We want a telepresence robot for our own research lab: a head, chest and two arms with proper hands, on a stand. Someone in another room sees, hears, speaks and works through it. We'll build two a year ourselves. It needs seven powered axes in each arm, eight in each hand and three in the neck. The operator must be able to look down at the hands. Each hand carries 0.5 kg with the arm held out level, moves at 1.2 m/s, and reaches at least 650 mm from shoulder to fingertip. The elbow has to fold at least 120°. We'll reuse our wrist force sensors: 40 mm across, 14 mm thick, with the ISO 9409-1-31.5-4-M5 hole pattern and a 20 mm spigot on both faces.

It lives indoors in a clean lab with visitors around it. Keep it under 1.9 m tall and 80 kg, and narrow enough for an 800 mm door with the arms at its sides. It runs from a 100 V socket, 1500 W at most. There must be a stop button. After a stop the arms may sink, but no faster than 0.3 m/s at the hand, and a hand must not drop what it holds. A 100 N forward pull on a hand at shoulder height mustn't tip it, and a 20 N sideways knock on a fingertip mustn't break a finger.

This is a premium research machine. Spend where the motion needs it, but don't pay for tooling we'd use twice. We have what any small robotics workshop has: mills, lathes, a welding bench, printers and an electronics corner. Outside we can get castings, mouldings, sheet work, gear cutting, extrusions, circuit boards, painting and anodising, plus the usual drive and bearing catalogues.

**Design reasoning**

## What a level arm asks of the joints

The reach is 275 mm of upper arm, 295 mm of forearm and 195 mm of hand: 765 mm. The load sits in the palm, 667 mm from the shoulder, so it costs 0.5 × 9.81 × 0.667 = 3.3 Nm there. Most of the torque comes from the arm itself. With estimated weights, a level loaded arm asks 18.7 Nm of the shoulder and about 7 Nm of the elbow. Every gram beyond the elbow counts, so the drives must be short and light.

## Choosing the layout

| Choice | Taken | Rejected, and why |
|---|---|---|
| Arm motors | beside their gears, joined by belts | In line with the gear: 44 mm of joint plus 83 mm of motor and encoder is 127 mm, and the shoulder fork opens 62.5 mm |
| Place of the belt | between motor and gear | After the gear, the same pulley would pull 39 / 0.0239 = 1,630 N. Before it, the pull is 41 N |
| Arms after a stop | motors shorted across resistors, too weak | Brakes lengthen every motor and, unless they slip, lock an arm against a person |
| Finger drive | worm gearmotors in the hand | Tendons from the forearm cross the wrist's axes, so every wrist move would pull at the fingers |
| Front feet | 200 mm ahead of the legs | Under the legs they stand 112 mm ahead of the column: 68 × 9.81 × 0.112 = 75 Nm, against 132 Nm from the pull |

The three shoulder axes meet at one point and so do the three wrist axes, which keeps the control sums simple.

## Seven axes in each arm

| Axis | Motor | Rated / peak | Need |
|---|---|---|---|
| Shoulder pitch, roll | 150 W | 21.4 / 39 Nm | 18.7 Nm |
| Upper-arm twist, elbow | 90 W | 7.5 / 21 Nm | about 7 Nm |
| Forearm twist, wrist pitch, wrist roll | 17 W | 1.1 / 3.3 Nm | about 0.9 Nm at the pitch axis |

At the shoulder the motor gives 0.187 × 50/16 × 50 × 0.8 = 23.4 Nm through a 16:50 belt and a 50:1 strain-wave gear. I count on only 21.4 Nm of it. At 120°/s the motor turns at about 3,100 rpm.

**Shoulder pitch.** The shaft overhangs from two angular-contact bearings 78 mm apart. An arm held out sideways puts about 22 Nm on them, or roughly 0.3 kN each.

**Shoulder roll and elbow.** Each limb sits in a fork. A crossed-roller bearing carries the gear side and a ball bearing in the belt case carries the other cheek.

**Upper arm.** The roll motor is sunk into the frame to a seat 2.5 mm thick, so its belt runs close to its front bearing. That pocket is the frame's weak place. A collar carries the channel walls round it. I estimate 165 MPa at the 39 Nm peak, to be tested.

**Wrist roll.** The gear sits 41 mm behind the wrist centre, where it partly balances the hand. A steel belt 12 × 0.05 mm on 30 mm pulleys turns the hand. At 3.3 Nm it pulls 220 N: 367 MPa, plus about 320 MPa from bending round the pulley. That calls for high-yield stainless.

## Hands that keep their grip

Each hand has eight gearmotors. Their worms hold without current. Each drives through a bronze hub that slips at 0.4 Nm. A crossed link bends a finger's second joint with the first, 1.6 times as fast when the finger is straight, so a fingertip then gives way at 0.4 / (0.082 + 1.6 × 0.040) = 2.7 N. Four fingers together hold about twice the load's weight. A second cheek, of bronze, behind each finger's motor keeps a sideways knock from bending the motor shaft alone.

## Neck and eyes

Three flat servo actuators, 1.5 Nm rated, are stacked for pan, tilt and roll. About 1.5 kg leaned 36° with its weight 80 mm up asks 0.7 Nm. With the forearms level the hands lie about 60° below the cameras. Tilt gives 36° of that, and the lenses must cover the other 24°.

## Column and stand

The column is 65 × 3 mm tube. The pull and both level arms bend it with 76 Nm at the top of its pedestal: 9 MPa. Its bore carries the arms' motor harnesses; their signal harnesses rise behind it. Computer and supplies sit low in the stand, and the arm and hand drivers in two boxes beside the tower.

With both loaded arms held forward, the equipment behind the column roughly balances them. I therefore take the centre of mass on the column. With toes of 100 mm the front feet would stand 212 mm ahead of it, and 68 × 9.81 × 0.212 = 141 Nm would barely beat the pull. They therefore stand 200 mm ahead of the legs: 68 × 9.81 × 0.312 = 208 Nm, 1.6 times the pull, but only level with 100 N at the fingertips' full height of 2.08 m. Toes twice as long carry twice the bending moment, and sag eight times as far. With all the weight on the front feet it is 68 × 9.81 / 2 × 0.2 = 67 Nm in each: 114 MPa in 35 × 10 mm steel, about half its yield.

## Making two a year

No piece repays a mould or die.

| Pieces | Material | Process and what it asks |
|---|---|---|
| Stand and column | mild steel | sawn tube and laser-cut plate, welded; vent holes in the square tube |
| Driver boxes | 5052 aluminium | laser cut and bent; inner radius equals thickness |
| Frames, forks, metal belt cases, hand links | 6061-T6 | milled; inside corners rounded for the cutter |
| Gear housings, turntable | 6061-T6 | turned, then drilled |
| Gear hubs, pitch shafts | 7075-T6 | turned; bearing journals |
| Input shafts, pivot pins | 303 stainless | turned |
| Second cheeks; clutch hubs | phosphor bronze | laser cut and reamed; turned |
| Shells, covers, fingertips | PA12 | powder printed; 2 mm walls on most covers, 3 mm on the chest |
| Windows | acrylic | laser cut |

Motors, gears, belts, bearings, cameras, arm and neck drivers and supplies are bought.

## Looms across moving joints

Each arm loom starts at a connector on the chest's side plate. It is 10 mm thick at the shoulder, 8 mm at the elbow and 6.5 mm at the wrist. It crosses those joints in slack outside loops and coils round the forearm's twist gear.

## Assembly and service

1. Weld and paint the stand; fit the electrics, driver boxes and column.
2. Build each gear on the bench and close it onto its plate.
3. Fit the shoulder plates, neck, head and chest shells.
4. Slide each limb into the open end of its fork, then pin and screw it.

Four M4 screws hold each chest half. Holes in the belt cases let a key reach the shoulder and elbow motors' screws, so belts are tightened with the cases on.

## Check against the brief

| Target | Verdict |
|---|---|
| 7 + 7 + 8 + 8 + 3 axes | met, 33 |
| Reach 650 mm | met, 765 mm |
| 0.5 kg, arm level | to be tested: 18.7 of 21.4 Nm at the shoulder, about 7 of 7.5 Nm at the elbow and 0.9 of 1.1 Nm at the wrist, before brakes and a stronger thumb are added. The sums must then be done again with weighed parts, and the elbow's drive made stronger if it needs more than 7.5 Nm |
| Hand speed 1.2 m/s | met by calculation with the arm straight: 120°/s × 0.667 m = 1.4 m/s at the palm |
| Elbow 120° | met, 135° |
| Looking at the hands | to be tested with the lenses |
| Sound both ways | to be tested once a small amplifier is added: two microphones and a speaker are fitted, but a computer's audio output isn't made to drive 8 ohm |
| Force sensor | fits between wrist fork and palm by its 40 × 14 mm, four M5 on 31.5 mm and 20 mm spigots; the model turns the holes of its two faces 45° apart, which must be checked on your sensors |
| Under 1.9 m | met, 1,705 mm with the arms down |
| Under 80 kg | estimated 68 kg, to be weighed |
| 800 mm door | met, about 665 mm over the upper-arm fins |
| 100 V, 1500 W | to be tested: the motor supply alone can give 1500 W, so the controller must cap it at 800 W, which isn't in the model yet. With 150 W from the logic supply, and both 85% efficient, that draws 950 / 0.85 = 1,118 W and leaves 382 W for the computer |
| Stop button | met, on the tower |
| Visitors around it | not shown: how hard a moving arm can strike or pinch a person must be worked out, and its speed and motor currents limited to suit |
| Sinking at 0.3 m/s or less | missed: in the first 0.3 s a level arm can reach about 0.8 m/s; after that the shoulder alone still gives an estimated 0.32 m/s and the sinking of elbow and wrist adds to it, to be tested |
| Grip kept after a stop | missed on a straight thumb: the worms hold, but the clutch at its root slips at 0.4 / 0.104 = 3.8 N, under the load's 4.9 N. Its first two gearmotors and clutches must hold more than 4.9 × 0.104 = 0.51 Nm even if a clutch slips early, and their fit in the hand must be checked; other grips are to be tested |
| 100 N pull | estimated 208 against 132 Nm at shoulder height, to be tested; at 2.08 m the pull can tip it |
| 20 N on a fingertip | estimated 115 MPa in the motor shaft, to be tested |
| Two a year, no tooling | no moulds or dies; who powder-prints the shells is still to be settled with you, as the chest halves are nearly 500 mm wide |
| Cost | not costed |

Of three weak spots I accept only the last. A stop from full speed sends an estimated 36 Nm through a gear whose peak is 39. Braking grows with the square of the belt's ratio: on the 1.8 + 0.47 ohm that suit an 18-tooth pulley, the 16-tooth one would send 36 × (18 / 16)² = 46 Nm. The shoulder's resistors are therefore 2.4 + 0.68 ohm, which with some 0.8 ohm in the motor is 3.88 / 3.07 = 1.26 times the resistance. To spare that gear, the braking stays soft for 0.3 s, at 36 / 2.09 = 17 Nm per rad/s. A level arm can then reach 18.7 / 17 = 1.1 rad/s, or 0.8 m/s at the fingertips, before more resistance is bridged and it slows. Bridging the 2.4 ohm leaves 0.68 + 0.8 = 1.48 ohm, which jolts the gear with 18.7 × 3.88 / 1.48 = 49 Nm, over its peak. The arm then still sinks at 1.1 × 1.48 / 3.88 = 0.42 rad/s, or 0.32 m/s at the fingertips. There is no arm rest, so a sinking arm lands on the tower or a driver box, and the hands should be set down before switching off. The shoulder, twist and elbow motors therefore need spring-applied brakes instead of resistors, closed before the drivers let go and slipping above the joint's load but below its gear's peak, so that the arm stays up and a person can still push it away. The wrists keep their resistors, and how fast a hand sinks on those is still to be calculated. Only 16 mm is free behind the twist motor, so the upper arm must grow to take its brake. A 0.1 kg brake at the elbow already costs the shoulder 0.1 × 9.81 × 0.31 = 0.3 Nm, all that 18-tooth pulleys would leave of their 19 Nm. The shoulder motors therefore have 16-tooth pulleys: 19 × 18 / 16 = 21.4 Nm, which leaves 2.7 Nm for the brakes. The shells also cost shoulder travel, so the controller stops roll at 140°.

## Arms that sink, a thumb that yields

The model that follows still lacks the brakes with the room they need, the stronger thumb, the speaker's amplifier, the power cap and the limits on speed and current that protect visitors. All five hold up its release.

design.py (build123d, millimetres) builds the pieces and their assembly, and ends with product, the parts list, where each made piece names the folder of its shop programs. Its other words: bodies: what moves as one, the first standing still; joins: how the copies of a body hold; joints: a tree, each at 0 in the pose drawn; stops: copies that meet at the end of a range; loops: pins that close a linkage; couples: gears, screws, belts and cables; cables: drawn only; order: each copy with the way it comes from, and how far; show: about six seconds of the product at work; bends: pressed aside as the other moves; yearly: how many are made in a year; spec: the ratings, loads, sizes and flows of such a product; drives: what moves each axis; tools: tool points with their payload. Part 1 of 5:

FILE: design.py
"""Upper-body telepresence humanoid on a stand: two arms of seven axes, two hands of eight, and a neck of three."""

import math
from bisect import bisect
from contextlib import contextmanager
from functools import cache
from itertools import accumulate
from types import SimpleNamespace as Sizes

from build123d import *


def grid(xs, ys):
    return [(x, y) for x in xs for y in ys]


def both(v):
    return -v, v


# ---- Skeleton and pose
SHOULDER_X, SHOULDER_Z = 236, 1315
UPPER_ARM, FOREARM = 275, 295
ARM_IN, ELBOW_BEND, WRIST_DOWN = 9, 92, 35
FINGER_CURL, THUMB_OPPOSED, THUMB_OUT, THUMB_BEND = 38, 88, 78, 30
WITH_SHELLS = {"shoulder pitch": (-135, 140), "shoulder roll": (0, 140)}  # the bare arm goes further; the controller stops it here, short of the sleeve and the chest's wing

# ---- Stand
TUBE, TUBE_WALL = 35, 2
DECK_W, DECK_D, DECK_FRONT, DECK_Z, DECK_T = 540, 550, -130, 452, 2
FOOT_H, FOOT_PLATE_T, FLOOR_T = 40, 10, 1.5
TOE = 200  # the front feet stand so far ahead of their legs, under the arms
TOWER_W, TOWER_D, TOWER_Z, TOWER_T = 255, 260, 800, 5
TOWER_CABLE_HOLES, TOWER_CABLE_D = [(-73, 20), (73, 20), (0, 76)], 30
DECK_CABLE_HOLES, DECK_CABLE_D = [(-45, -50), (60, -20)], 44
SHELF_Z, SHELF_W, SHELF_H, SHELF_T = 300, 95, 35, 2
BOX_W, BOX_D, BOX_H, BOX_Y, BOX_T = 94, 230, 328, 20, 1.5
PANEL_T, PANEL_FLANGE, PANEL_FOOT, PANEL_GAP, COVER_GAP = 2, 24, 48, 0.5, 0.3
CLINCH = {3: (4.2, 6.3, 1.5), 4: (5.4, 7.9, 2)}  # self-clinching nuts: shank, body, height
DRIVERS_10A, DRIVERS_4A, HAND_BOARD_AT, SHORTING_AT = grid([172, 265], both(45)), grid([96], (-55, 0, 55)), (39, 0), (165, 92)  # on the panel
RESISTORS_AT, BRIDGING_AT = (275, 0), (280, 92)  # on the panel
GROMMETS, GROMMET_D = [(218, 0), (142, 0), (40, -62), (40, 62)], 20
COLUMN_D, COLUMN_WALL, PEDESTAL_D, PEDESTAL_H, PEDESTAL_WALL = 65, 3, 108, 125, 3
FLANGE_T, COLUMN_PCD, COLUMN_TOP = 8, 86, 1224

# Bought electrics: width, depth, height, distance between the two fixing screws, grams; and where they stand
ELECTRICS = {"Motor supply": (280, 200, 130, 212, 4500), "Logic supply": (160, 98, 38, 110, 650), "Neck driver": (150, 100, 40, 112, 500), "Contactor": (70, 45, 60, 57, 260),
             "Stop relay": (100, 23, 90, 35, 180), "Fuse block": (120, 50, 40, 62, 220), "Shunt regulator": (110, 70, 35, 82, 300), "Mains filter": (90, 55, 45, 67, 300),
             "Computer": (330, 400, 100, 300, 6500), "Large driver": (85, 60, 28, 70, 140), "Small driver": (60, 40, 20, 48, 45), "Shorting relay": (150, 24, 28, 130, 160),
             "Braking resistors": (80, 26, 30, 56, 120), "Bridging relay": (70, 24, 28, 44, 70)}
ON_FLOOR = [("Motor supply", -70, 40), ("Logic supply", 155, 20), ("Neck driver", 150, 150), ("Contactor", -160, 210), ("Contactor", -70, 210), ("Stop relay", -150, 290),
            ("Fuse block", 30, 280), ("Shunt regulator", 160, 265), ("Mains filter", 135, 345)]
EAR, EAR_T = 12, 2  # what stands on the floor plate is screwed down from above, by an ear in front and one behind
COMPUTER_Y, RECEIVER_AT, EARTH_AT, EARTH_NUT_T, EARTH_WASHER_T = 120, (100, 75), (65, 360), 3.2, 0.5
STOP_BUTTON_AT, PENDANT_AT = (-62, 84), (-190, 330)  # on the tower behind the pedestal, and on the deck

# ---- Strain-wave gear sets, and the joints built round them; z = 0 is the back of the circular spline
# Bolt circles, bores and bosses are those of the CSD-20 and CSD-17 component sets
SIZE_20 = Sizes(od=70, wide=6, pcd=62, holes=12, cup=51, long=14, bore=16, boss=32, boss_t=2, boss_pcd=24, boss_holes=9, boss_from=0,
                wave_bore=20, wave_pcd=26, wave_flange=34, housing=78, bearing=(50, 66, 8), ring_t=3, ring_pcd=72, disc_pcd=41, screw=14, grams=(62, 22, 46))
SIZE_17 = Sizes(od=60, wide=5, pcd=54, holes=8, cup=43, long=12.5, bore=11, boss=27.2, boss_t=1.7, boss_pcd=19.5, boss_holes=8, boss_from=22.5,
                wave_bore=15, wave_pcd=21, wave_flange=29, housing=66, bearing=(40, 51, 5), ring_t=4, ring_pcd=58, disc_pcd=34, screw=12, grams=(45, 17, 38))
GEAR_RATIO, NOSE_Z, DISC_T, SPLINE_SCREW_Z = 50, 11, 2, -2.8
NIP = 0.2  # a bearing stands so far proud of its housing or hub, so that its ring, disc or retainer clamps it
SEAL, SEAL_LAND, SEAL_GROOVE = (45, 1.5), 47.2, (1.1, 3.1)  # the O-ring of a size 17 hub, squeezed 13 %; the size 20 bearings have seals of their own
SKIRT_D, SKIRT_L = 63, 2.5  # the ring in which that O-ring runs is centred on its housing by a skirt
PLATE_BACK, PLATE_FACE, DRIVE_BACK = -6, 2, -10  # the plate that closes a gear, and the pad behind it that holds the input bearing and the motor
OUTPUT_PCD, PIVOT_D, HUB_D, HUB_FACE, TWIST_HUB_FACE = 30, 10, 40, 34, 29
CLOCK_D, CLOCK_L, CLOCK_DEPTH = 5, 12, 5.5  # the dowel that clocks a fork on its hub, and shares the torque with the screws
DOWEL_GRIP = 0.02  # the piece that keeps a dowel is reamed so much under size
PIN_SEAT = CLOCK_D - DOWEL_GRIP
INPUT_BEARING, NOSE_BEARING, PIVOT_BEARING, ROLL_BEARING, PITCH_BEARING, FOREARM_BEARING = (6, 13, 5), (5, 9, 3), (10, 19, 5), (5, 11, 5), (35, 55, 10), (30, 41, 5)
INPUT_SEAT, PIVOT_SEAT, PITCH_SEAT, ROLL_SEAT = (size[1] - 0.01 for size in (INPUT_BEARING, PIVOT_BEARING, PITCH_BEARING, ROLL_BEARING))  # a light press, against a shoulder or flange
NOSE_SEAT, NOSE_FLOAT, NOSE_RELIEF_D = NOSE_BEARING[1] + 0.01, 0.4, 7  # the rear bearing alone locates an input shaft: the one at its nose slides
INPUT_D, INPUT_END, INPUT_BEARING_Z, INPUT_SHOULDER_D, FLAT = 8, -22, -8.5, 11, 0.5
INPUT_THREAD, INPUT_THREAD_Z, INPUT_RELIEF_D, INPUT_RELIEF_W = 5, -19, 3.8, 2
INPUT_NUT_Z, INPUT_NUT_WELL_D = -19.1, 14  # the nut clamps pulley, spacer and inner ring against the shaft's collar
WAVE_Z, WAVE_FLANGE_Z, WAVE_PILOT_L = (0.6, 4.8), -2, 3  # the wave generator is a plug without a hub, screwed to a flange of the shaft
RETAINER_D, RETAINER_PCD, RETAINER_T = 26, 18.5, INPUT_BEARING_Z - DRIVE_BACK
BARREL_D, BARREL_BORE, PITCH_SEATS, PITCH_NUT_T, PITCH_WAIST_D = 63, 51, (27, 105), 8, 29
CASE_R, CASE_WALL, CASE_ROOM, CASE_H, CASE_EAR_T, CASE_EAR_R = 20, 2.5, 11.5, 17.5, 5, 4.5
FORK_R, FORK_BASE_T, DRIVE_CHEEK_T, PIVOT_CHEEK_T, CHEEK_GAP = 22, 7.5, 7, 6, 1
PIVOT_L, PIVOT_FLANGE_D, PIVOT_FLANGE_T, PIVOT_PCD, SPIGOT_L, SLIP = 12, 22, 2.5, 16, 5, 0.01
YOKE_REACH, ELBOW_REACH, CHEEK_SCREWS = 48, 42, [(26, -12), (26, 12)]

# ---- Joint sensors: ring potentiometers read five axes of an arm
INTERRUPTER_HEAD, HOME_GAP, PITCH_HOME_Z, FOREARM_HOME_R, FOREARM_HOME_ANGLE = 3, 1, 50, 21.5, 30
HOME_RIM_D, HOME_RIM_W, HOME_CUTTER_D, HOME_CUT = 34.5, 6, 25, 138  # the rim on the pitch shaft, and the arc that the cutter's centre travels to cut half of it away
POT_H, POT_LUG_T, POT_ROTOR_WALL, WRIST_POT_D, WRIST_POT_H = 5, 2, 2, 31.4, 7

# ---- Motors and belts
MOTOR_150 = Sizes(name="150 W", d=40, long=71, shaft=6, reach=13, flats=(0, 90), pilot=14, pcd=26, screw=3, thread=6.5, angles=(60, 180, 300), encoder=(32, 12), grams=460)
MOTOR_90 = Sizes(name="90 W", d=35, long=71, shaft=4, reach=13, flats=(0, 90), pilot=14, pcd=26, screw=3, thread=6.5, angles=(60, 180, 300), encoder=(32, 12), grams=330)
MOTOR_17 = Sizes(name="17 W", d=25, long=42, shaft=3, reach=16, flats=(0,), pilot=9, pcd=17, screw=2, thread=4, angles=(90, 270), encoder=(23, 8), grams=90)
MOTOR_SEAT_T, MOTOR_PLAY, MOTOR_RIM = 2.5, 0.4, 3.5  # the large motors are sunk to a thin seat, so that their belts run close to their front bearings
TENSION, KEY_HOLE_D = 0.75, 4.5  # a motor slides so far each way in its slots; the large motors' belts are set to 12 N a span
ECCENTRIC = 1  # the twist motors, whose screws lie under their gears, are turned tight in eccentric mounts
MOUNT_CUP_D, MOUNT_TURN = MOTOR_90.d + 0.2, 90  # the upper one lies in a cup, with its screws so turned that one mount serves both arms
BELT_SHOULDER = Sizes(name="3GT", pitch=3, under=0.38, teeth=(16, 50), wide=7, hub=0, rim=0.8, screw=3, case_r=28.5, case_pcd=64)
BELT_ELBOW = Sizes(name="3GT", pitch=3, under=0.38, teeth=(18, 40), wide=7, hub=0, rim=0.8, screw=3, case_r=24, case_pcd=55)
BELT_TWIST = Sizes(name="2GT wide", pitch=2, under=0.25, teeth=(18, 44), wide=10, hub=0, rim=0.8, screw=3)
BELT_WRIST = Sizes(name="2GT narrow", pitch=2, under=0.25, teeth=(16, 24), wide=5, hub=4, rim=0.6, screw=2)
BELT_TEETH = {"Pitch": (BELT_SHOULDER, 80), "Roll": (BELT_SHOULDER, 75), "Twist": (BELT_TWIST, 54), "Elbow": (BELT_ELBOW, 65),
              "Forearm": (BELT_WRIST, 39), "Wrist pitch": (BELT_WRIST, 108), "Wrist roll": (BELT_WRIST, 49)}
PULLEY_GAP, PULLEY_SCREW_Z = 0.5, 4.3

# ---- Limb frames: x runs down the limb, whose axis lies at z = LIMB_Z
LIMB_Z, CHANNEL_WALL, CHANNEL_TOP = 18, 3.5, 22
UPPER = Sizes(gear=SIZE_20, motor=MOTOR_150, belt="Roll", angle=-13, next_motor=MOTOR_90, next_belt="Twist", channel=84, web=5, trough=26, foot_t=8, mount=39, screw=4,
              pillars=[(-16, -18), (-16, 18), (4, -19)], dowel=(4, 19), covers=(114, 151), inlet=((93, -20), 2, 7))
LOWER = Sizes(gear=SIZE_17, motor=MOTOR_90, belt="Elbow", angle=-45, next_motor=MOTOR_17, next_belt="Forearm", channel=70, web=2, trough=27, foot_t=5, mount=24, screw=3,
              pillars=[(-16, -20), (-16, 20), (11, -19)], dowel=(11, 19), covers=(80, 104), inlet=((102, -12), 10, 12))
DOWEL_D, FOOT_TOP, SILL_TOP = 2.5, 25, 6
COLLAR_TOP, COLLAR_HORNS = 10, (22, 17)  # on the upper arm a collar carries the channel's walls round the sunk motor; its outer and inner horn end so far past the motor's axis
FLARE_W, FLARE_FROM, FLARE_TO = 5, 36, 14  # the inner wall's sill widens by so much, between these distances before the foot
DOWEL_SEAT = DOWEL_D - DOWEL_GRIP

# ---- Wrist
UNIT_W, UNIT_CORNER, UNIT_L, UNIT_FACE, UNIT_PCD, UNIT_OUT_PCD, UNIT_PILOT, UNIT_SPIGOT, UNIT_SHAFT = 30.7, 40.7, 30, 35, 35, 15.5, 14, 6, 5  # size 8 gear unit
UNIT_NOSE_D, UNIT_NOSE_Z, UNIT_FLANGE_D, UNIT_PILOT_L = 29, 27, 21, 2.5
WRIST_PLATE_T, WRIST_SIDE, WRIST_BASE, WRIST_BASE_T = 5, 19, 108, 6
FOREARM_BOSS_D, FOREARM_BEARING_Z, FOREARM_HUB_T = 45, 30.7, 4.5  # a crossed-roller bearing round the twist gear's flange takes the wrist's bending moment
FOREARM_SEAT = FOREARM_BEARING[1] + 0.06  # for retaining compound, which sets with the bearing in line with the gear's own
CROSS_IN, CROSS_OUT, CROSS_WEB_T, CROSS_BACK, ROLL_GEAR_Y = 21.5, 26.5, 4, 25, 41
HOOD_SCREWS = [(-14, 16), (3, 16)]
STEEL_PULLEY_D, STEEL_BELT_W, STEEL_BELT_T, STEEL_PULLEY_END, STEEL_BELT_Z = 30, 12, 0.05, 45, 38.5
SHOE_W, SHOE_T = 10, 2.5  # a shoe clamps the steel belt on each pulley, so that its holes carry no load
STEEL_TENSION = 0.3  # the roll gear slides so far each way on its screws; it is drawn back with 100 N to tension the steel belt
GUARD_WALL, GUARD_PLAY, GUARD_FROM, GUARD_SCREWS = 1.5, 0.6, 6, grid(both(5), [21])  # the tray that shuts the steel belt in
GUARD_R, GUARD_NOSE, SHOE_SWING = 16.2, -7, 55  # its room round the pulleys and for the front shoe, and the angle that the rear shoe needs each way
WRIST_SWING_R = 75  # the room about the pitch axis in which the cross and its drive swing
ROLL_BEARING_Z, ROLL_FLANGE_D, HAND_FORK_IN, HAND_FORK_OUT = 27, 12.5, 28, 32  # the flanges lie inside the fork, and the inner rings on bosses of the cross
HAND_FORK_BASE, HAND_FORK_T, HAND_FORK_W = 33, 5, 34
SENSOR_D, SENSOR_T, SENSOR_PCD, SENSOR_SPIGOT, SENSOR_PIN_D = 40, 14, 31.5, 20, 5  # ISO 9409-1-31.5-4-M5

# ---- Hand: x runs to the fingers from the wrist centre
HEEL_X, HEEL_T, PALM_UNDER, PALM_TOP, PALM_W = 52, 5, -10.5, -7.5, 95
FINGER_PITCH, KNUCKLE_X, SPREAD_X, SPREAD_LEVER, SPREAD = 26, 112.5, 70, 7, 15
KEEPER_R, KEEPER_SLOT_W = 22, 3.6  # a screw under each carrier runs in a slot of the palm, and takes the grip off the pivot
GEARMOTOR_W, GEARMOTOR_L, GEARMOTOR_HEAD, GEARMOTOR_CAN, GEARMOTOR_NOSE, GEARMOTOR_SHAFT = 12, 37, 18, 15, 5.5, 6.5  # N20 worm gear motor
CLAMP_BACK, CLAMP_FRONT, CLAMP_W, CLAMP_PITCH, CLAMP_T, CLAMP_GAP = -12.5, -6.5, 21.5, 16.8, 2.5, 0.3  # a saddle over its gear head
PLAY, CARRIER_T, CARRIER_SEAT, COUPLER_T = 0.1, 4, 5.5, 1.5  # a finger's motor lies on a raised seat, so that the spread bar runs below its socket and lead
CLUTCH_D, CLUTCH_BORE = 6, 7  # each motor drives through a bronze hub in a tolerance ring, which slips at the gear's peak torque of 0.4 N m
FAR_CHEEK_T, FAR_CHEEK_R, TRUNNION_L = 2, 4.5, 5  # behind its motor a link has a second cheek, of bronze, which turns on a pin in the motor's clamp
STOP_FROM, STOP_TO = 10, 13  # where a straight finger meets the roof of its clamp: each axis of the hand homes gently against such a stop
PHALANX, COUPLER_LEVER, CHEEK_Z, CHEEK_T, TIP_AT = 42, 5, 0.5, 4, 17
BUSH, CLEVIS_W, CLEVIS_ROOT = (3, 6, 10), 18, 8  # the second joint of a finger
THUMB_RADIUS, THUMB_AHEAD, THUMB_LINK, THUMB_WALL = 20, 17.5, 44, 5
PAD_Y, PAD_FROM, PAD_L, PAD_W, PAD_T = 5.5, 3, 14, 10, 2

# ---- Chest and neck
SIDE_PLATE_X, SIDE_PLATE_D, TOP_PLATE_Z, NECK_PLATE_T = 63, 120, 1444, 6
SERVO_W, SERVO_L, SERVO_PILOT, SERVO_FACE, SERVO_PCD, SERVO_OUT_PCD = 50, 42.5, 40, 7, 58, 25.5  # size 8 servo actuator
TURNTABLE_D, TURNTABLE_Z, TURNTABLE_T, TILT_Z, POST_X, ROLL_Y = 128, 1488, 8, 1520, 20, -20
EYE_X, EYE_Z, HEAD_FRAME_T, CAMERA_POST = 70, 1584, 4, 19
EYE_W, EYE_H, EYE_SPLAY, EYE_AT = 60, 26, 25, (-96, 68, -20.5)  # the middle of an eye's window: along, across and high in the head
EYE_WINDOW_T, EYE_LEDGE = 1.5, 1.8
CHEST_FRONT, CHEST_WALL, CHEST_SCREW_Z = -86, 3, (1276, 1432)
WING_SEAM, SEAM_W, SEAM_DEPTH = [(112, 0), (106, -60), (90, -80)], 1.5, 1  # where a wing meets the collar, seen from above
VENT_L, VENT_H, VENT_PITCH, VENT_Z = 134, 8, 22.5, 1339
LAMP_L, LAMP_H, LAMP_Z, LAMP_PITCH = 84, 12, 1420, 20
PLUG_X, PLUG_Y, PLUG_Z = 118, 21, 1192
PLUG_THREAD, PLUG_FLATS, PLUG_WELL_D = 16, 14.5, 36  # two flats keep a harness plug from turning, and the well of its nut takes a 24 mm socket
ARM_PLUG, ARM_PLUG_Y, ARM_PLUG_Z = (17, 44, 20), 51, 1384  # where an arm's loom is unplugged, on the side plate
SPIRAL = [(74, 12, 860), (64, -10, 925), (52, -65, 950), (50, -110, 968), (52, -155, 990), (46, -200, 1006), (43, -245, 1020), (43, -290, 1032), (44, -335, 1048),
          (43, -380, 1070), (43, -425, 1096), (47, -470, 1122), (58, -512, 1158)]  # the harness round the column: radius, angle, height
SPIRAL_HOLE_X = 82
COIL_R, COIL_FROM, COIL_START, COIL_PITCH, COIL_EIGHTHS = 29.5, 152, 190, 7.5, 30  # round the forearm's gear: half a turn each way takes it to radii of 26 and 34
# Half outlines (x, z, corner radius) of the chest, from its flat front to the seam: chin, skirt, hip, wing tip, wing top, collar
CHEST_OUTLINES = {-86: [(50, 1259, 10), (68, 1250, 8), (100, 1298, 10), (124, 1400, 6), (118, 1436, 8), (101, 1447, 6), (87, 1441, 8)],
                  -83: [(51, 1253, 10), (71, 1243, 8), (108, 1294, 10), (137, 1400, 6), (129, 1442, 10), (103, 1453, 6), (88, 1447, 8)],
                  -64: [(53, 1230, 14), (85, 1222, 12), (138, 1268, 10), (188, 1408, 6), (170, 1456, 16), (109, 1466, 10), (90, 1459, 12)],
                  -40: [(55, 1212, 16), (98, 1202, 16), (164, 1238, 10), (234, 1416, 6), (208, 1464, 20), (114, 1473, 14), (92, 1470, 16)],
                  -0.2: [(58, 1206, 16), (108, 1190, 20), (182, 1222, 10), (250, 1416, 6), (226, 1469, 24), (120, 1478, 14), (95, 1476, 16)]}
ARMHOLE = [(95, 1298, 10), (260, 1146, 0), (260, 1428, 0), (117, 1401, 10)]

# ---- Covers: rows (along, from, to across, from, to high, fullness, seam)
COVER_WALL = 2
HEAD_ORIGIN, HEAD_SLOPE, VISOR_BACK, VISOR_H = (0, 0, 1626), 13, 0, 36
HEAD_ROWS = [(-116, -112, 112, -56, 26, (2.4, 4), 0), (-50, -108, 108, -60, 33, (2.6, 4), 0), (0, -113, 113, -70, 49, (2.9, 3.7), 0),
             (50, -109, 109, -74, 62, (3.2, 3.3), 0), (130, -102, 102, -71, 63, (3.2, 3), 0)]
HEAD_ENDS = dict(start=(55, "nose"), end=(50, "dome"))
HEAD_SCREWS = [(12, -84), (12, 84), (84, -60), (84, 60)]
SLEEVE_D, SLEEVE_FROM, SLEEVE_RINGS, SLEEVE_PITCH, SLEEVE_SCREW_Z = 94, 34, 7, 11, 72
CAP_D, CAP_H = 74, 10
UPPER_ROWS = [(48, -36, 72, -17, 47, 6, 14), (68, -36, 72, -15, 47, 6, 15), (86, -34, 62, -9, 48, 6, 18), (108, -32, 41, -7, 48, 6, 20),
              (130, -31, 24, -9, 48, 6, 20), (149, -31, 27, -18, 49, 6, 20), (169, -31, 31, -28, 50, 7, 20), (182, -31, 31, -28, 49, 7, 20), (193.5, -31, 31, -27, 44, 6, 20)]
FIN_ROWS = [(116, -4, 41, 12, 4, 0), (86, -10, 43, 24, 7, 6), (56, -26, 47, 31, 8, 20), (24, -46, 56, 31, 7, 36), (-8, -49, 66, 34, 6, 40),
            (-30, -49, 72, 30, 5, 40), (-42, -49, 74, 15, 3, 40)]  # along, centre across and high, half chord, half thickness, turn
ELBOW_ROWS = [(-42, -61, 61, -45, 45, 2.4, 0), (22, -62, 62, -50, 50, 2.6, 0), (44, -61, 61, -48, 48, 2.7, 0), (60, -52, 52, -44, 44, 2.3, 0), (74, -39, 39, -38, 38, 2, 0)]
FOREARM_ROWS = [(40, -34, 72, -5, 62, 5, 34), (58, -34, 70, -5, 62, 5, 30), (80, -35, 58, -16, 56, 4, 20), (106, -37, 45, -25, 50, 3.4, 14),
                (140, -40, 42, -38, 46, 3, 8), (185, -40, 45, -40, 41, 3, 2)]  # hollow in the crook of the elbow, where the upper arm lies at any twist
WRIST_ROWS = [(-22, -36, 36, -39, 47, 3.4, 5), (20, -41, 41, -41, 49, 3.6, 5), (70, -40, 40, -41, 48, 3.4, 5), (109, -39, 39, -40, 45, 3, 5)]
HOOD_ROWS = [(-24, -19, 18.5, 37, 3), (4, -27, 18.5, 38, 4), (30, -43, 18.5, 35, 5), (60, -43, 18.5, 31, 5)]  # along, from, to across, top, fullness
HOOD_RIM, HAND_RIM = 14, 13
HAND_ROWS = [(60, -42, 42, 22.5, 3), (84, -49, 49, 22, 4), (104, -49, 49, 20, 5)]
CABLE_EYES, CABLE_EYE_D, CABLE_EYE_T, CABLE_EYE_GAP, ARM_CABLE_Y = [(60, 100), (145, 56)], 14, 6, 9, -32  # open eyes behind the upper arm, into which the loom clips


# ======== Flowing bodies

def section(x, y0, y1, z0, z1, n, mid, slope, side):
    """The outline across X at x: y0 to y1 wide at height mid, z0 to z1 high. n: 2 an ellipse, 3 full, 6 nearly square; (above, below) if they differ. Both halves lean in from mid by slope, the draft."""
    y, half, edges = (y0 + y1) / 2, (y1 - y0) / 2, []
    for high, power in zip((z1 - mid, z0 - mid), n if isinstance(n, tuple) else (n, n)):
        if abs(high) < 1e-6:
            edges.append(Edge.make_line((x, y1, mid), (x, y0, mid)))
            continue
        lean = min(slope * abs(high), 0.6 * half)
        turns = [k * math.pi / 400 for k in range(401)]
        rise = [abs(math.sin(t)) ** (2 / power) if 0 < k < 400 else 0 for k, t in enumerate(turns)]
        fine = [Vector(x, y + (half - lean * r) * math.copysign(abs(math.cos(t)) ** (2 / power), math.cos(t)), mid + high * r) for t, r in zip(turns, rise)]
        run = [0, *accumulate((b - a).length for a, b in zip(fine, fine[1:]))]
        spots = [(bisect(run, s := run[-1] * k / 12) - 1, s) for k in range(1, 12)]
        points = [fine[0], *(fine[i] + (fine[i + 1] - fine[i]) * ((s - run[i]) / (run[i + 1] - run[i])) for i, s in spots), fine[-1]]
        ways = [Vector(0, -lean, way * high).normalized() * (run[-1] / 12) for way in (1, -1)]
        edges.append(Edge.make_spline(points, ways, parameters=list(range(13)), scale=False))
    return Wire([edges[side < 0], Edge.make_line((x, y0, mid), (x, y1, mid))] if side else edges)


def rounded(s, depth, how):
    """Rows that close the end s over depth: a "dome", a "nose" that still widens where it ends, a barrel about "y" or "z" (which narrows at its tip, for draft), or "flat" with an edge of that radius."""
    x, y0, y1, z0, z1, n, mid = s
    y, out = (y0 + y1) / 2, []
    for f in (0.12, 0.2, 0.3, 0.4, 0.5, 0.6, 0.7, 0.8, 0.87, 0.93, 0.97, 0.99, 1)[:8 if how == "nose" else None]:
        fy, fz = {"dome": (f, f), "nose": (f, f), "y": (1, f), "z": (f, 1 - (1 - f) ** 4 * 1.3), "flat": (1, 1)}[how]
        edge = abs(depth) * (1 - f) * (how == "flat")
        out.append((x + depth * (1 - math.sqrt(1 - f * f)), y + (y0 - y) * fy + edge, y + (y1 - y) * fy - edge, mid + (z0 - mid) * fz + edge, mid + (z1 - mid) * fz - edge, n, mid))
    return out


def even(rows):
    """Rows at even steps, on curves that pass through the given ones and never overshoot them: a loft through uneven sections bulges."""
    flat = [(*r[:5], *(r[5] if isinstance(r[5], tuple) else (r[5], r[5])), r[6]) for r in rows]
    steps = [math.hypot(b[0] - a[0], max(abs(v - u) for u, v in zip(a[1:5], b[1:5]))) for a, b in zip(flat, flat[1:])]
    rates = [[(v - u) / h for u, v in zip(a, b)] for a, b, h in zip(flat, flat[1:], steps)]
    slopes = [rates[0], *([2 * p * q / (p + q) if p * q > 0 else 0 for p, q in zip(a, b)] for a, b in zip(rates, rates[1:])), rates[-1]]
    out, count = [], min(max(round(sum(steps) / 15), 20), 40)
    for i in range(count):
        s, k = i * sum(steps) / (count - 1), 0
        while k < len(steps) - 1 and s > steps[k]:
            s, k = s - steps[k], k + 1
        t, h = s / steps[k], steps[k]
        r = [(1 + 2 * t) * (1 - t) ** 2 * a + t * (1 - t) ** 2 * h * p + t * t * (3 - 2 * t) * b + t * t * (t - 1) * h * q for a, b, p, q in zip(flat[k], flat[k + 1], slopes[k], slopes[k + 1])]
        out.append((*r[:5], (r[5], r[6]), r[7]))
    return out


def laid(rows, wall, start, end, past):
    rows = [(*r[:5], r[5] if len(r) > 5 else 2.5, r[6] if len(r) > 6 else (r[3] + r[4]) / 2) for r in rows]
    if wall:
        slope = lambda k, i: (rows[min(k + 1, len(rows) - 1)][i] - rows[max(k - 1, 0)][i]) / (rows[min(k + 1, len(rows) - 1)][0] - rows[max(k - 1, 0)][0])
        rows = [(r[0], *(r[i] + wall * math.hypot(1, slope(k, i)) * (1 if i % 2 else -1) for i in range(1, 5)), *r[5:]) for k, r in enumerate(rows)]
    for way, how in ((1, start), (-1, end)):
        first, rest = (rows[0], rows[1:]) if way > 0 else (rows[-1], rows[-2::-1])
        first = (first[0] + way * (wall if how else -past * bool(wall)), *first[1:])
        rows = ((rounded(first, way * max(how[0] - wall, 1), how[1]) if how else [first]) + rest)[::way]
    return even(rows)


def body(rows, wall=0.0, start=None, end=None, side=0, past=1.0, draft=0, at=Plane.XY):
    """A smooth solid along X through rows (x, y0, y1, z0, z1, n, mid); n and mid may be left off; mid = z0 (a flat bottom) is for solid bodies with square or dome ends only.
    start, end: (depth, "dome", "y", "z" or "flat") closes that end inside the first or last x, round or with an edge radius, and the next row lies further in than depth; None cuts it square and leaves it open.
    With wall: the room inside, which runs past an open end. side: 1 or -1 gives only what lies above or below mid; a room then reaches 1 past it, so that a half shell is the one less the other. at: where X, Y and Z lie."""
    rows = [(*r[:6], r[6] - side * bool(wall)) for r in laid(rows, wall, start, end, past)]
    near = [(rows[max(k - 1, 0)], rows[min(k + 1, len(rows) - 1)]) for k in range(len(rows))]
    steep = [min(math.hypot(1, max(abs(b[1] - a[1]), abs(b[2] - a[2])) / (b[0] - a[0])), 4) for a, b in near]
    return Solid.make_loft([at * section(*r, math.tan(math.radians(draft)) * s, side) for r, s in zip(rows, steep)])


# ======== Outlines and features

PITCH = {2: 0.4, 2.5: 0.45, 3: 0.5, 4: 0.7, 5: 0.8, 6: 1.0, 8: 1.25, 10: 1.5, 16: 1.5}
CLEAR = {2: 2.4, 2.5: 2.9, 3: 3.4, 4: 4.5, 5: 5.5, 6: 6.6, 8: 9}
HEAD_D = {2: 3.8, 2.5: 4.5, 3: 5.5, 4: 7, 5: 8.5, 6: 10, 8: 13}
LEAD_IN, FLAT_HEAD = 0.3, 2.24
CENTRE = [(0, 0)]
ACROSS_X = Plane.YZ  # (y, z), drawn along x
ACROSS_Y = Plane.ZX  # (z, x), drawn along y


def polar(r, angle, centre=(0, 0)):
    return centre[0] + r * math.cos(math.radians(angle)), centre[1] + r * math.sin(math.radians(angle))


def circle_of(pcd, count, start=0.0, centre=(0, 0)):
    return [polar(pcd / 2, start + 360 * k / count, centre) for k in range(count)]


def band(*posts):
    """The face inside a band drawn anticlockwise round posts (x, y, r): r = 0 is a sharp corner, r < 0 a hollow one."""
    ways = [math.atan2(b[1] - a[1], b[0] - a[0]) + math.asin((a[2] - b[2]) / math.dist(a[:2], b[:2])) for a, b in zip(posts, posts[1:] + posts[:1])]
    touch = lambda p, way: Vector(p[0] + p[2] * math.sin(way), p[1] - p[2] * math.cos(way))
    edges = []
    for k, p in enumerate(posts):
        come, go = ways[k - 1], ways[k]
        turn = (go - come) % math.tau if p[2] > 0 else -((come - go) % math.tau)
        if p[2] and 1e-6 < abs(turn) < math.tau - 1e-6:
            edges.append(Edge.make_three_point_arc(touch(p, come), touch(p, come + turn / 2), touch(p, go)))
        edges.append(Edge.make_line(touch(p, go), touch(posts[(k + 1) % len(posts)], go)))
    return Face(Wire(edges))


def corner_posts(corners):
    """The posts that round the corners (x, y, r) of an anticlockwise outline."""
    posts = []
    for k, (x, y, r) in enumerate(corners):
        here = Vector(x, y)
        back, on = ((Vector(*corners[i][:2]) - here).normalized() for i in (k - 1, (k + 1) % len(corners)))
        centre = here + (back + on).normalized() * (r / math.sin(math.radians(back.get_angle(on)) / 2)) if r else here
        posts.append((centre.X, centre.Y, math.copysign(r, on.cross(back).Z)))
    return posts


def outline(*corners):
    return band(*corner_posts(corners))


def oblong(x0, x1, y0, y1, r=0):
    return outline((x0, y0, r), (x1, y0, r), (x1, y1, r), (x0, y1, r))


def disc(d, centre=(0, 0)):
    return Face(Wire.make_circle(d / 2, Plane((*centre, 0))))


def slot(centre, travel, d, angle=0):
    return band((*polar(-travel, angle, centre), d / 2), (*polar(travel, angle, centre), d / 2))


def pad(faces, z0, z1, on=Plane.XY, mode=Mode.ADD):
    faces = faces if isinstance(faces, list) else [faces]
    extrude([on.offset(z0) * face for face in faces], abs(z1 - z0), dir=on.z_dir * (z1 - z0), mode=mode)


def pocket(faces, z0, z1, on=Plane.XY):
    pad(faces, z0, z1, on, Mode.SUBTRACT)


def bosses(points, d, z0, z1, on=Plane.XY):
    pad([disc(d, p) for p in points], z0, z1, on)


def holes(points, d, z0, z1, on=Plane.XY):
    pocket([disc(d, p) for p in points], z0, z1, on)


def turned(profile, points=CENTRE, on=Plane.XY, mode=Mode.ADD):
    """Revolves corners (d, z), or (d, z, chamfer), about an axis at each point."""
    corners = []
    for k, (d, z, *chamfer_size) in enumerate(profile):
        here = Vector(d / 2, 0, z)
        towards = [(Vector(n[0] / 2, 0, n[1]) - here).normalized() for n in (profile[k - 1], profile[(k + 1) % len(profile)])]
        corners += [here + way * chamfer_size[0] for way in towards] if chamfer_size else [here]
    for p in points:
        place = on * Pos(*p)
        revolve(place * Face(Wire.make_polygon(corners)), Axis(place.position, on.z_dir), mode=mode)


def seat(points, d, z0, z1, on=Plane.XY):
    """A bored or reamed seat that opens at z0, with its lead-in."""
    inward = math.copysign(LEAD_IN, z1 - z0)
    turned([(0, z0), (d + 2 * LEAD_IN, z0), (d, z0 + inward), (d, z1), (0, z1)], points, on, Mode.SUBTRACT)


def tapped(points, m, z0, z1, on=Plane.XY):
    """Blind threads from z0 to z1, with the core drilled three pitches further."""
    core = z1 + math.copysign(3 * PITCH[m], z1 - z0)
    turned([(0, z0), (m, z0), (m, z1), (m - PITCH[m], z1), (m - PITCH[m], core), (0, core)], points, on, Mode.SUBTRACT)


def sunk(points, m, z0, z1, depth, on=Plane.XY):
    """Clearance holes, counterbored from z0 for cap screws."""
    holes(points, CLEAR[m], z0, z1, on)
    holes(points, HEAD_D[m] + 0.5, z0, z0 + math.copysign(depth, z1 - z0), on)


def countersunk(points, m, z0, z1, on=Plane.XY):
    """Clearance holes, countersunk from z0 for ISO 10642 screws."""
    cone = math.copysign((FLAT_HEAD * m - CLEAR[m]) / 2, z1 - z0)
    turned([(0, z0), (FLAT_HEAD * m, z0), (CLEAR[m], z0 + cone), (CLEAR[m], z1), (0, z1)], points, on, Mode.SUBTRACT)


def reamed(points, d, z0, z1, on=Plane.XY):
    """Blind dowel holes from z0 to z1, drilled a little further."""
    holes(points, d, z0, z1, on)
    holes(points, d - 0.2, z0, z1 + math.copysign(1.6, z1 - z0), on)


def other_hand(piece):
    with BuildPart() as part:
        add(piece)
        mirror(about=Plane.XZ, mode=Mode.REPLACE)
    return part.part


def centres(name):
    """The distance between the pulleys that a stock belt gives."""
    belt, teeth = BELT_TEETH[name]
    straight = (teeth - sum(belt.teeth) / 2) * belt.pitch
    step = (belt.teeth[1] - belt.teeth[0]) * belt.pitch / math.tau
    return (straight + math.sqrt(straight ** 2 - 8 * step ** 2)) / 4


# ---- Places that follow from the sizes
PITCH_X = SIDE_PLATE_X - (PLATE_BACK + PLATE_FACE) / 2
PITCH_FACE = SHOULDER_X - YOKE_REACH - PITCH_X
MOTOR_FACE, CASE_END = DRIVE_BACK + MOTOR_SEAT_T, DRIVE_BACK - CASE_H
PIVOT_CHEEK = CASE_END - CHEEK_GAP
for limb in (UPPER, LOWER):
    belt = BELT_TEETH[limb.next_belt][0]
    limb.gap = 2 * (PULLEY_GAP + belt.hub + belt.rim) + belt.wide
    limb.motor_at = polar(centres(limb.belt), limb.angle)
    limb.offset = centres(limb.next_belt)
    limb.half = limb.next_motor.d / 2 + 1 + CHANNEL_WALL
UPPER.end = UPPER_ARM - ELBOW_REACH - TWIST_HUB_FACE + DRIVE_BACK - UPPER.gap
LOWER.end = FOREARM - WRIST_BASE - FOREARM_HUB_T - UNIT_FACE - WRIST_PLATE_T - LOWER.gap
ROLL_GEAR_Z = UNIT_FACE - CROSS_OUT
KNUCKLE_Z = PALM_TOP + PLAY + CARRIER_SEAT + GEARMOTOR_W / 2
ROLL_FACE_Y = ROLL_Y - SERVO_FACE
LIMB_COVER = Plane((0, 0, LIMB_Z), x_dir=(1, 0, 0), z_dir=(0, -1, 0))
HEAD = Plane(HEAD_ORIGIN, x_dir=(0, *polar(1, HEAD_SLOPE)), z_dir=(0, *polar(1, 90 + HEAD_SLOPE)))
EARS = Plane(HEAD_ORIGIN, x_dir=HEAD.z_dir, z_dir=HEAD.y_dir)
FACING = Plane((0, 0, 0), x_dir=(1, 0, 0), z_dir=(0, -1, 0))  # (x, z), drawn toward the front


# ======== Shells and covers, printed in PA12

WELL_FLOOR, GLUE_GAP = 2.5, 0.2
FAR = 300


def half_shell(rows, side, screws, seat_z, at=Plane.XY, m=3, **ends):
    """Half a cover, with a sunk well for each screw, whose floor bears on the frame at seat_z."""
    outside, room = body(rows, side=side, at=at, **ends), body(rows, COVER_WALL, side=side, at=at, **ends)
    with BuildPart() as hollow:
        add(room)
        holes(screws, HEAD_D[m] + 4.5, seat_z, side * FAR, at)
    with BuildPart() as part:
        add(outside)
        add(hollow.part, mode=Mode.SUBTRACT)
        holes(screws, CLEAR[m], seat_z - side, side * FAR, at)
        holes(screws, HEAD_D[m] + 1, seat_z + side * WELL_FLOOR, side * FAR, at)
    return part.part


def chest_body(inset=0.0):
    """The front half of the chest; with inset, the room inside it."""
    sections = []
    for y, half in CHEST_OUTLINES.items():
        posts = corner_posts([*half, *((-x, z, r) for x, z, r in reversed(half))])
        depth = -y - inset if y < -1 else -y - bool(inset)
        sections.append(FACING.offset(depth) * band(*((x, z, r - 0.8 * inset) for x, z, r in posts)).outer_wire())
    return Solid.make_loft(sections, ruled=True)


CHEST_SCREWS = grid(both(SIDE_PLATE_X), CHEST_SCREW_Z)
LAMP_SCREWS = grid(both(LAMP_L / 2 + 2), [LAMP_Z - 13])
SPEAKER_SCREWS = grid(both(30), [VENT_Z + VENT_PITCH / 2])
LAMP_BOARD_Y, SPEAKER_Y, BAFFLE_T = 73, 76, 1.5


@cache
def chest_half():
    with BuildPart() as seams:
        pad([band(*((side * x, y, SEAM_W / 2) for x, y in ends)) for side in both(1) for ends in zip(WING_SEAM, WING_SEAM[1:])], CHEST_SCREW_Z[1], TILT_Z)
        add(chest_body(SEAM_DEPTH), mode=Mode.SUBTRACT)
    with BuildPart() as part:
        add(chest_body())
        add(chest_body(CHEST_WALL), mode=Mode.SUBTRACT)
        add(seams.part, mode=Mode.SUBTRACT)
        pocket([outline(*ARMHOLE), outline(*((-x, z, r) for x, z, r in reversed(ARMHOLE)))], -1, FAR, FACING)
        bosses(CHEST_SCREWS, 22, SIDE_PLATE_D / 2, -CHEST_FRONT - 1, FACING)
        holes(CHEST_SCREWS, 17, -CHEST_FRONT - 6, FAR, FACING)
        holes(CHEST_SCREWS, 9, -CHEST_FRONT - 12, FAR, FACING)
        holes(CHEST_SCREWS, CLEAR[4], 0, FAR, FACING)
        pocket(oblong(-84, 84, -30, 30, 24), TOP_PLATE_Z, TILT_Z)  # the neck and its cables
        pocket(oblong(-72, 72, -44, 44, 12), COLUMN_TOP - 40, COLUMN_TOP)  # the column
        holes(grid(both(SPIRAL_HOLE_X), [0]), 34, COLUMN_TOP - 40, COLUMN_TOP)  # the spiral harness
    return part.part


def make_chest_front():
    with BuildPart() as part:
        add(chest_half())
        pocket([slot((0, VENT_Z + k * VENT_PITCH), (VENT_L - VENT_H) / 2, VENT_H) for k in (-1, 0, 1)], 70, FAR, FACING)
        pocket(slot((0, LAMP_Z), (LAMP_L - LAMP_H) / 2, LAMP_H), 70, FAR, FACING)
        for points, y in ((LAMP_SCREWS, LAMP_BOARD_Y), (SPEAKER_SCREWS, SPEAKER_Y)):
            bosses(points, 9, y, -CHEST_FRONT - 1, FACING)
            holes(points, 4, y, y + 6, FACING)
    return part.part


def plug_section(play=0.0):
    with BuildSketch() as sketch:
        Circle((PLUG_THREAD + play) / 2)
        Rectangle(PLUG_FLATS + play, FAR, mode=Mode.INTERSECT)
    return sketch.face()


def make_chest_back():  # shaped like the front
    plugs = grid(both(PLUG_X), [-PLUG_Y])
    with BuildPart() as part:
        add(chest_half())
        bosses(plugs, PLUG_WELL_D + 4, PLUG_Z, PLUG_Z + 28)
        holes(plugs, PLUG_WELL_D, PLUG_Z + 3, PLUG_Z + 40)
        pocket([Pos(*p) * plug_section(0.3) for p in plugs], PLUG_Z, PLUG_Z + 3)
    return part.part


@cache
def head_half(side):
    return half_shell(HEAD_ROWS, side, HEAD_SCREWS, 0, HEAD, **HEAD_ENDS)


JAW_SCREWS, VISOR_SCREWS = grid(both(50), [EYE_Z - 9]), grid(both(46), [EYE_Z + 10])
HEAD_FRAME_FRONT = HEAD_FRAME_T - ROLL_FACE_Y
MICROPHONE_AT, MICROPHONE_Y, MICROPHONE_D, MICROPHONE_T = (-18, 36), 101, 9.7, 5


def visor_band(play=0.0):
    return HEAD * Solid.make_box(FAR, 2 * FAR, FAR, Plane((VISOR_BACK - FAR + play, -FAR, -VISOR_H - play)))


def make_crown():
    with BuildPart() as room:
        add(body(HEAD_ROWS, COVER_WALL, side=1, at=HEAD, **HEAD_ENDS))
        holes(HEAD_SCREWS, 10, 0, FAR, HEAD)
    with BuildPart() as part:
        add(body(HEAD_ROWS, side=1, at=HEAD, **HEAD_ENDS))
        add(room.part, mode=Mode.SUBTRACT)
        holes(HEAD_SCREWS, 4, 0, 7, HEAD)
    return part.part


def make_jaw_shell():
    with BuildPart() as lugs:
        pad([oblong(x - 5, x + 5, z - 40, z + 5, 4) for x, z in JAW_SCREWS], HEAD_FRAME_FRONT, HEAD_FRAME_FRONT + 9, FACING)
        for side in both(1):
            bosses([MICROPHONE_AT], MICROPHONE_D + 4, side * MICROPHONE_Y, side * FAR, EARS)
        add(body(HEAD_ROWS, COVER_WALL / 2, side=-1, at=HEAD, **HEAD_ENDS), mode=Mode.INTERSECT)
    with BuildPart() as part:
        add(head_half(-1))
        add(visor_band(0.2), mode=Mode.SUBTRACT)
        pocket(oblong(-60, 60, ROLL_FACE_Y - 2, 36, 10), TILT_Z, EYE_Z)  # the neck
        add(lugs.part)
        holes(JAW_SCREWS, 4, HEAD_FRAME_FRONT, HEAD_FRAME_FRONT + 7, FACING)
        holes([MICROPHONE_AT], MICROPHONE_D + 2 * GLUE_GAP, *both(MICROPHONE_Y + MICROPHONE_T), EARS)
        holes([MICROPHONE_AT], 2.5, *both(FAR), EARS)
        holes(JAW_SCREWS + VISOR_SCREWS, 7, 0, -FAR, FACING)  # for the key
    return part.part


def eye_plane(side):
    along, across, high = EYE_AT
    out = polar(1, 180 + side * EYE_SPLAY)
    return Plane(HEAD.location * Plane((along, -side * across, high), x_dir=(-out[1], out[0], 0), z_dir=(*out, 0)).location)


def eye_oval(more=0.0):
    return Face(Wire([Edge.make_ellipse(EYE_W / 2 + more, EYE_H / 2 + more)]))


def make_visor():  # printed and painted dark, with a flat window sunk in each eye
    with BuildPart() as lugs:
        bosses(VISOR_SCREWS, 9, HEAD_FRAME_FRONT, FAR, FACING)
        for side in both(1):
            pad(eye_oval(EYE_LEDGE), -2 * EYE_WINDOW_T, EYE_H, eye_plane(side))
        add(body(HEAD_ROWS, COVER_WALL / 2, side=-1, at=HEAD, **HEAD_ENDS), mode=Mode.INTERSECT)
    with BuildPart() as part:
        add(head_half(-1))
        add(visor_band(), mode=Mode.INTERSECT)
        add(lugs.part)
        for side in both(1):
            pocket(eye_oval(), -EYE_WINDOW_T, FAR, eye_plane(side))
            pocket(eye_oval(-EYE_LEDGE), -2 * EYE_WINDOW_T, 0, eye_plane(side))
        holes(VISOR_SCREWS, 4, HEAD_FRAME_FRONT, HEAD_FRAME_FRONT + 7, FACING)
    return part.part


def make_eye_window():
    with BuildPart() as part:
        pad(eye_oval(-GLUE_GAP), 0, EYE_WINDOW_T)
    return part.part


def make_shoulder_sleeve():
    end, inside = PITCH_FACE - 2, SLEEVE_D - 9
    rings = [corner for k in range(SLEEVE_RINGS) for z in [end - 8 - k * SLEEVE_PITCH] for corner in ((SLEEVE_D, z + 2), (SLEEVE_D - 5, z + 1), (SLEEVE_D - 5, z - 1), (SLEEVE_D, z - 2))]
    with BuildPart() as part:
        turned([(BARREL_D + 0.6, end), (SLEEVE_D, end, 3), *rings, (SLEEVE_D, SLEEVE_FROM, 1), (inside, SLEEVE_FROM), (inside, end - 3), (BARREL_D + 4.6, end - 3), (BARREL_D + 4.6, end - 14), (BARREL_D + 0.6, end - 14)])
        for side in both(1):
            bosses([(SLEEVE_SCREW_Z, 0)], 11, side * BARREL_D / 2, side * (inside / 2 + 1), ACROSS_Y)
            sunk([(SLEEVE_SCREW_Z, 0)], 3, side * SLEEVE_D / 2, side * BARREL_D / 2, (SLEEVE_D - BARREL_D) / 2 - WELL_FLOOR, ACROSS_Y)
    return part.part


def make_shoulder_cap():
    with BuildPart() as part:
        bosses(CENTRE, CAP_D, 0, CAP_H)
        fillet(part.edges().sort_by(Axis.Z)[-1], CAP_H - 2)
        turned([(0, 0), (CAP_D - 4, 0), (CAP_D - 4, CAP_H - 2, CAP_H - 4), (0, CAP_H - 2)], mode=Mode.SUBTRACT)
        turned([(40, CAP_H), (42, CAP_H - 0.8), (44, CAP_H)], mode=Mode.SUBTRACT)
        bosses(CHEEK_SCREWS, 10, 0, CAP_H - 2)
        sunk(CHEEK_SCREWS, 3, CAP_H, 0, CAP_H - WELL_FLOOR)
    return part.part


def limb_screws(limb):
    return [(x, -4) for x in limb.covers]


def limb_cover(limb, rows, side):
    with BuildPart() as part:
        add(half_shell(rows, side, limb_screws(limb), limb.offset + side * limb.half, LIMB_COVER))
        pocket(oblong(0, limb.motor_at[0] + limb.motor.d / 2 + MOTOR_RIM + 0.5, -FAR, PLATE_FACE - LIMB_Z + 1), -FAR, FAR, LIMB_COVER)  # the motor plate and belt case
        pocket(slot(*limb.inlet), LIMB_Z, FAR)  # the cable's way in
    return part.part


@cache
def make_upper_arm_cover_l():
    ribs = [LIMB_COVER * Wire([Edge.make_ellipse(chord, thick, Plane((x, y, z), x_dir=(0, *polar(1, turn)), z_dir=(1, 0, 0)))]) for x, y, z, chord, thick, turn in FIN_ROWS]
    with BuildPart() as fin:
        add(Solid.make_loft(ribs))
        add(body(UPPER_ROWS, COVER_WALL / 2, side=1, at=LIMB_COVER), mode=Mode.SUBTRACT)
        holes(CENTRE, 2 * math.hypot(YOKE_REACH, FORK_R) + 2, PIVOT_CHEEK - PIVOT_CHEEK_T - 1, HUB_FACE + DRIVE_CHEEK_T + 1)  # the yoke swings here
        holes(CENTRE, CAP_D + 2, PIVOT_CHEEK - PIVOT_CHEEK_T - CAP_H - 1, 0)
        pocket(oblong(0, UPPER_ROWS[0][0] + 2, -UPPER.offset - UPPER.half - 0.5, 0), CASE_END, PLATE_FACE + 0.5)  # the frame
        holes(limb_screws(UPPER), HEAD_D[3] + 2, 0, FAR, LIMB_COVER)
    with BuildPart() as part:
        add(limb_cover(UPPER, UPPER_ROWS, 1))
        add(fin.part)
        for x, z in CABLE_EYES:
            eye = ACROSS_X.offset(x)
            pad(band((ARM_CABLE_Y - 8, z - 14, 0), (ARM_CABLE_Y + 8, z - 14, 0), (ARM_CABLE_Y, z, CABLE_EYE_D / 2 + 3.5)), *both(CABLE_EYE_T / 2), eye)
            holes([(ARM_CABLE_Y, z)], CABLE_EYE_D, *both(CABLE_EYE_T / 2), eye)
            pocket(oblong(ARM_CABLE_Y - CABLE_EYE_GAP / 2, ARM_CABLE_Y + CABLE_EYE_GAP / 2, z, z + CABLE_EYE_D), *both(CABLE_EYE_T / 2), eye)
    return part.part


@cache
def make_upper_arm_liner_l():
    with BuildPart() as part:
        add(limb_cover(UPPER, UPPER_ROWS, -1))
        pocket(slot((128, 10), 28, 9), -FAR, 0, LIMB_COVER)  # air for the twist motor
    return part.part


@cache
def make_forearm_bottom_l():
    return limb_cover(LOWER, FOREARM_ROWS, 1)


@cache
def make_forearm_top_l():
    return limb_cover(LOWER, FOREARM_ROWS, -1)


def elbow_shell(side):
    at = Plane((0, 0, LIMB_Z), x_dir=(1, 0, 0), z_dir=(0, 0, 1))
    rows = [(x, z0, z1, y0, y1, n, mid) for x, y0, y1, z0, z1, n, mid in ELBOW_ROWS]
    cheek = HUB_FACE + DRIVE_CHEEK_T if side > 0 else PIVOT_CHEEK - PIVOT_CHEEK_T
    middle = [(14, 30, 0), (-30, 30, 29), (-30, -30, 29), (14, -30, 0)] if side > 0 else [(14, -21, 0)]
    swing = outline((FAR, -32, 0), (54, -32, 3), (40, -21, 3), *([(22, -21, 3)] * (side > 0)), *reversed(middle), (14, FAR, 0), (-FAR, FAR, 0), (-FAR, -FAR, 0), (FAR, -FAR, 0))
    with BuildPart() as part:
        add(half_shell(rows, side, CHEEK_SCREWS, cheek - LIMB_Z, at, start=(28, "dome")))
        pocket(swing, PIVOT_CHEEK, FAR)  # the forearm and its motor swing here
    return part.part


@cache
def make_elbow_inner_shell_l():
    return elbow_shell(1)


@cache
def make_elbow_outer_shell_l():
    return elbow_shell(-1)


WRIST_COVER = Plane((0, 0, WRIST_SIDE), x_dir=(1, 0, 0), z_dir=(0, 0, 1))

WRIST_OUTER_SCREWS, WRIST_INNER_SCREWS = grid([46], both(14.5)), grid([WRIST_BASE - WRIST_BASE_T / 2], both(8))
WRIST_BASE_TOP = 54


def wrist_cover(side, screws, seat_z, m):
    with BuildPart() as part:
        add(half_shell(WRIST_ROWS, side, screws, seat_z - WRIST_SIDE, WRIST_COVER, m, start=(18, "flat")))
        pocket([disc(2 * WRIST_SWING_R), oblong(-FAR, 0, -FAR, FAR)], -1, WRIST_SIDE + 44)  # the cross and its drive swing here
        pocket(outline((-FAR, -FAR, 0), (28, -FAR, 0), (28, -42, 0), (-12, -6, 6), (-12, 6, 6), (28, 42, 0), (28, FAR, 0), (-FAR, FAR, 0)), -FAR, FAR)  # the hand swings here
    return part.part


def make_wrist_outer_cover():
    return wrist_cover(-1, WRIST_OUTER_SCREWS, -WRIST_PLATE_T, 3)


def make_wrist_inner_cover():
    return wrist_cover(1, WRIST_INNER_SCREWS, WRIST_BASE_TOP, 2.5)


@cache
def make_wrist_hood_l():
    at = Plane((0, 0, 0), x_dir=(0, 1, 0), z_dir=(0, 0, 1))
    rows = [(y, -x1, -x0, 2 * HOOD_RIM - top, top, n, HOOD_RIM) for y, x0, x1, top, n in HOOD_ROWS]
    with BuildPart() as part:
        add(half_shell(rows, 1, [(y, -x) for x, y in HOOD_SCREWS], CROSS_OUT, at, 2.5, end=(6, "flat")))
        pocket(oblong(-22, FAR, -FAR, CROSS_BACK + 0.5), 0, CROSS_OUT)  # the cross
        pocket(oblong(-FAR, FAR, -FAR, 10), 0, HAND_FORK_OUT + 0.8)  # the hand fork swings here
    return part.part


@cache
def make_steel_belt_guard_l():
    floor, outer = -STEEL_PULLEY_END - GUARD_PLAY, GUARD_R + GUARD_WALL
    gear_at, under = (0, ROLL_GEAR_Y), floor - GUARD_WALL
    with BuildPart() as part:
        pad(band((0, GUARD_NOSE, outer), (*gear_at, outer)), under, -CROSS_OUT - GUARD_PLAY)
        pocket(band((0, GUARD_NOSE, GUARD_R), (*gear_at, GUARD_R)), floor, 0)
        pocket(oblong(*both(FAR), -FAR, GUARD_FROM), STEEL_BELT_W / 2 - STEEL_BELT_Z, 0)  # the hand fork swings here
        pocket(outline((*gear_at, 0), *((*polar(FAR, 90 + a, gear_at), 0) for a in both(SHOE_SWING))), floor, 0)
        pocket(oblong(*both(FAR), math.sqrt((WRIST_SWING_R - 1) ** 2 - under ** 2), FAR), under, floor)
        pocket(slot((-centres("Wrist roll"), ROLL_GEAR_Y), TENSION, MOTOR_17.d + GUARD_PLAY), under, 0)  # the roll motor shuts this side
        bosses(GUARD_SCREWS, HEAD_D[2.5] + 4, floor, -CROSS_OUT)
        sunk(GUARD_SCREWS, 2.5, under, -CROSS_OUT, -CROSS_OUT - WELL_FLOOR - under)
    return part.part


HAND_COVER_SCREWS = grid([SPREAD_X + KEEPER_R], both(FINGER_PITCH))


def make_hand_cover():
    rows = [(x, y0, y1, 2 * HAND_RIM - top, top, n, HAND_RIM) for x, y0, y1, top, n in HAND_ROWS]
    with BuildPart() as part:
        add(half_shell(rows, 1, HAND_COVER_SCREWS, HAND_RIM, m=2))
        bosses(HAND_COVER_SCREWS, HEAD_D[2] + 4, PALM_TOP, HAND_RIM)
        holes(HAND_COVER_SCREWS, CLEAR[2], PALM_TOP, FAR)
        holes(HAND_COVER_SCREWS, HEAD_D[2] + 0.8, PALM_TOP + WELL_FLOOR, FAR)
    return part.part


TONGUE_L, TONGUE_W = 10, 6


def make_fingertip():
    with BuildPart() as part:
        add(body([(0, -7.5, 7.5, -7.5, 7.5, 3), (10, -7.5, 7.5, -7.5, 7.5, 2.6), (23, -5.5, 6.5, -6.5, 6.5, 2.2)], end=(8, "dome")))
        pocket(oblong(*both(TONGUE_W / 2 + GLUE_GAP), *both(TONGUE_W / 2 + GLUE_GAP)), 0, TONGUE_L + 0.5, ACROSS_X)
        pocket(oblong(PAD_FROM - GLUE_GAP, FAR, PAD_Y, FAR), *both(FAR))  # for the pad
    return part.part


def make_finger_pad():
    with BuildPart() as part:
        pad(outline((0, -PAD_W / 2, 1), (PAD_L, -PAD_W / 2, 4.5), (PAD_L, PAD_W / 2, 4.5), (0, PAD_W / 2, 1)), 0, PAD_T)
    return part.part


# ======== Stand and column

LEG_Z = FOOT_H + FOOT_PLATE_T
FLOOR_Z = LEG_Z + TUBE + FLOOR_T
DECK_UNDER, TOWER_UNDER = DECK_Z - DECK_T, TOWER_Z - TOWER_T
DECK_BACK, DECK_MIDDLE = DECK_FRONT + DECK_D, DECK_FRONT + DECK_D / 2
LEGS = grid(both((DECK_W - TUBE) / 2), (DECK_FRONT + TUBE / 2, DECK_BACK - TUBE / 2))
FEET = [(x, y - TOE * (y < 0)) for x, y in LEGS]
BOX_X = TOWER_W / 2 + PANEL_GAP
PANEL_FEET, COVER_SCREWS = grid([PANEL_FOOT - 8], both(60)), grid((50, 280), [PANEL_FLANGE - 8])
DECK_NUTS = [(side * (BOX_X + x), BOX_Y + y) for side in both(1) for x, y in PANEL_FEET]
HAND_BOARD, HAND_BOARD_HOLES, HAND_PLUGS, HAND_PLUG_H = (50, 90), grid(both(21), both(41)), [(0, -39), (21, 0), (-21, 0)], 7
BOARD_T, STOP_BUTTON_SCREWS = 1.6, grid(both(24), [0])
TUBES = {"leg": DECK_UNDER - LEG_Z, "cross rail": DECK_W - 2 * TUBE, "side rail": DECK_D - 2 * TUBE,
         "tower post": TOWER_UNDER - DECK_Z, "tower cross rail": TOWER_W - 2 * TUBE, "tower side rail": TOWER_D - 2 * TUBE}
ON_PANEL = [*(("Large driver", p) for p in DRIVERS_10A), *(("Small driver", p) for p in DRIVERS_4A), ("Shorting relay", SHORTING_AT),
            ("Braking resistors", RESISTORS_AT), ("Bridging relay", BRIDGING_AT)]
TUBE_R, VENT_D, VENT_AT = 3, 4, 60


def has_ears(name):
    return any(name == unit for unit, *_ in ON_FLOOR)


def fixing(name, centre=(0, 0)):
    return [polar(ELECTRICS[name][3] / 2, angle + 90 * has_ears(name), centre) for angle in (180, 0)]


FLOOR_NUTS = [p for name, x, y in ON_FLOOR for p in fixing(name, (x, y))]
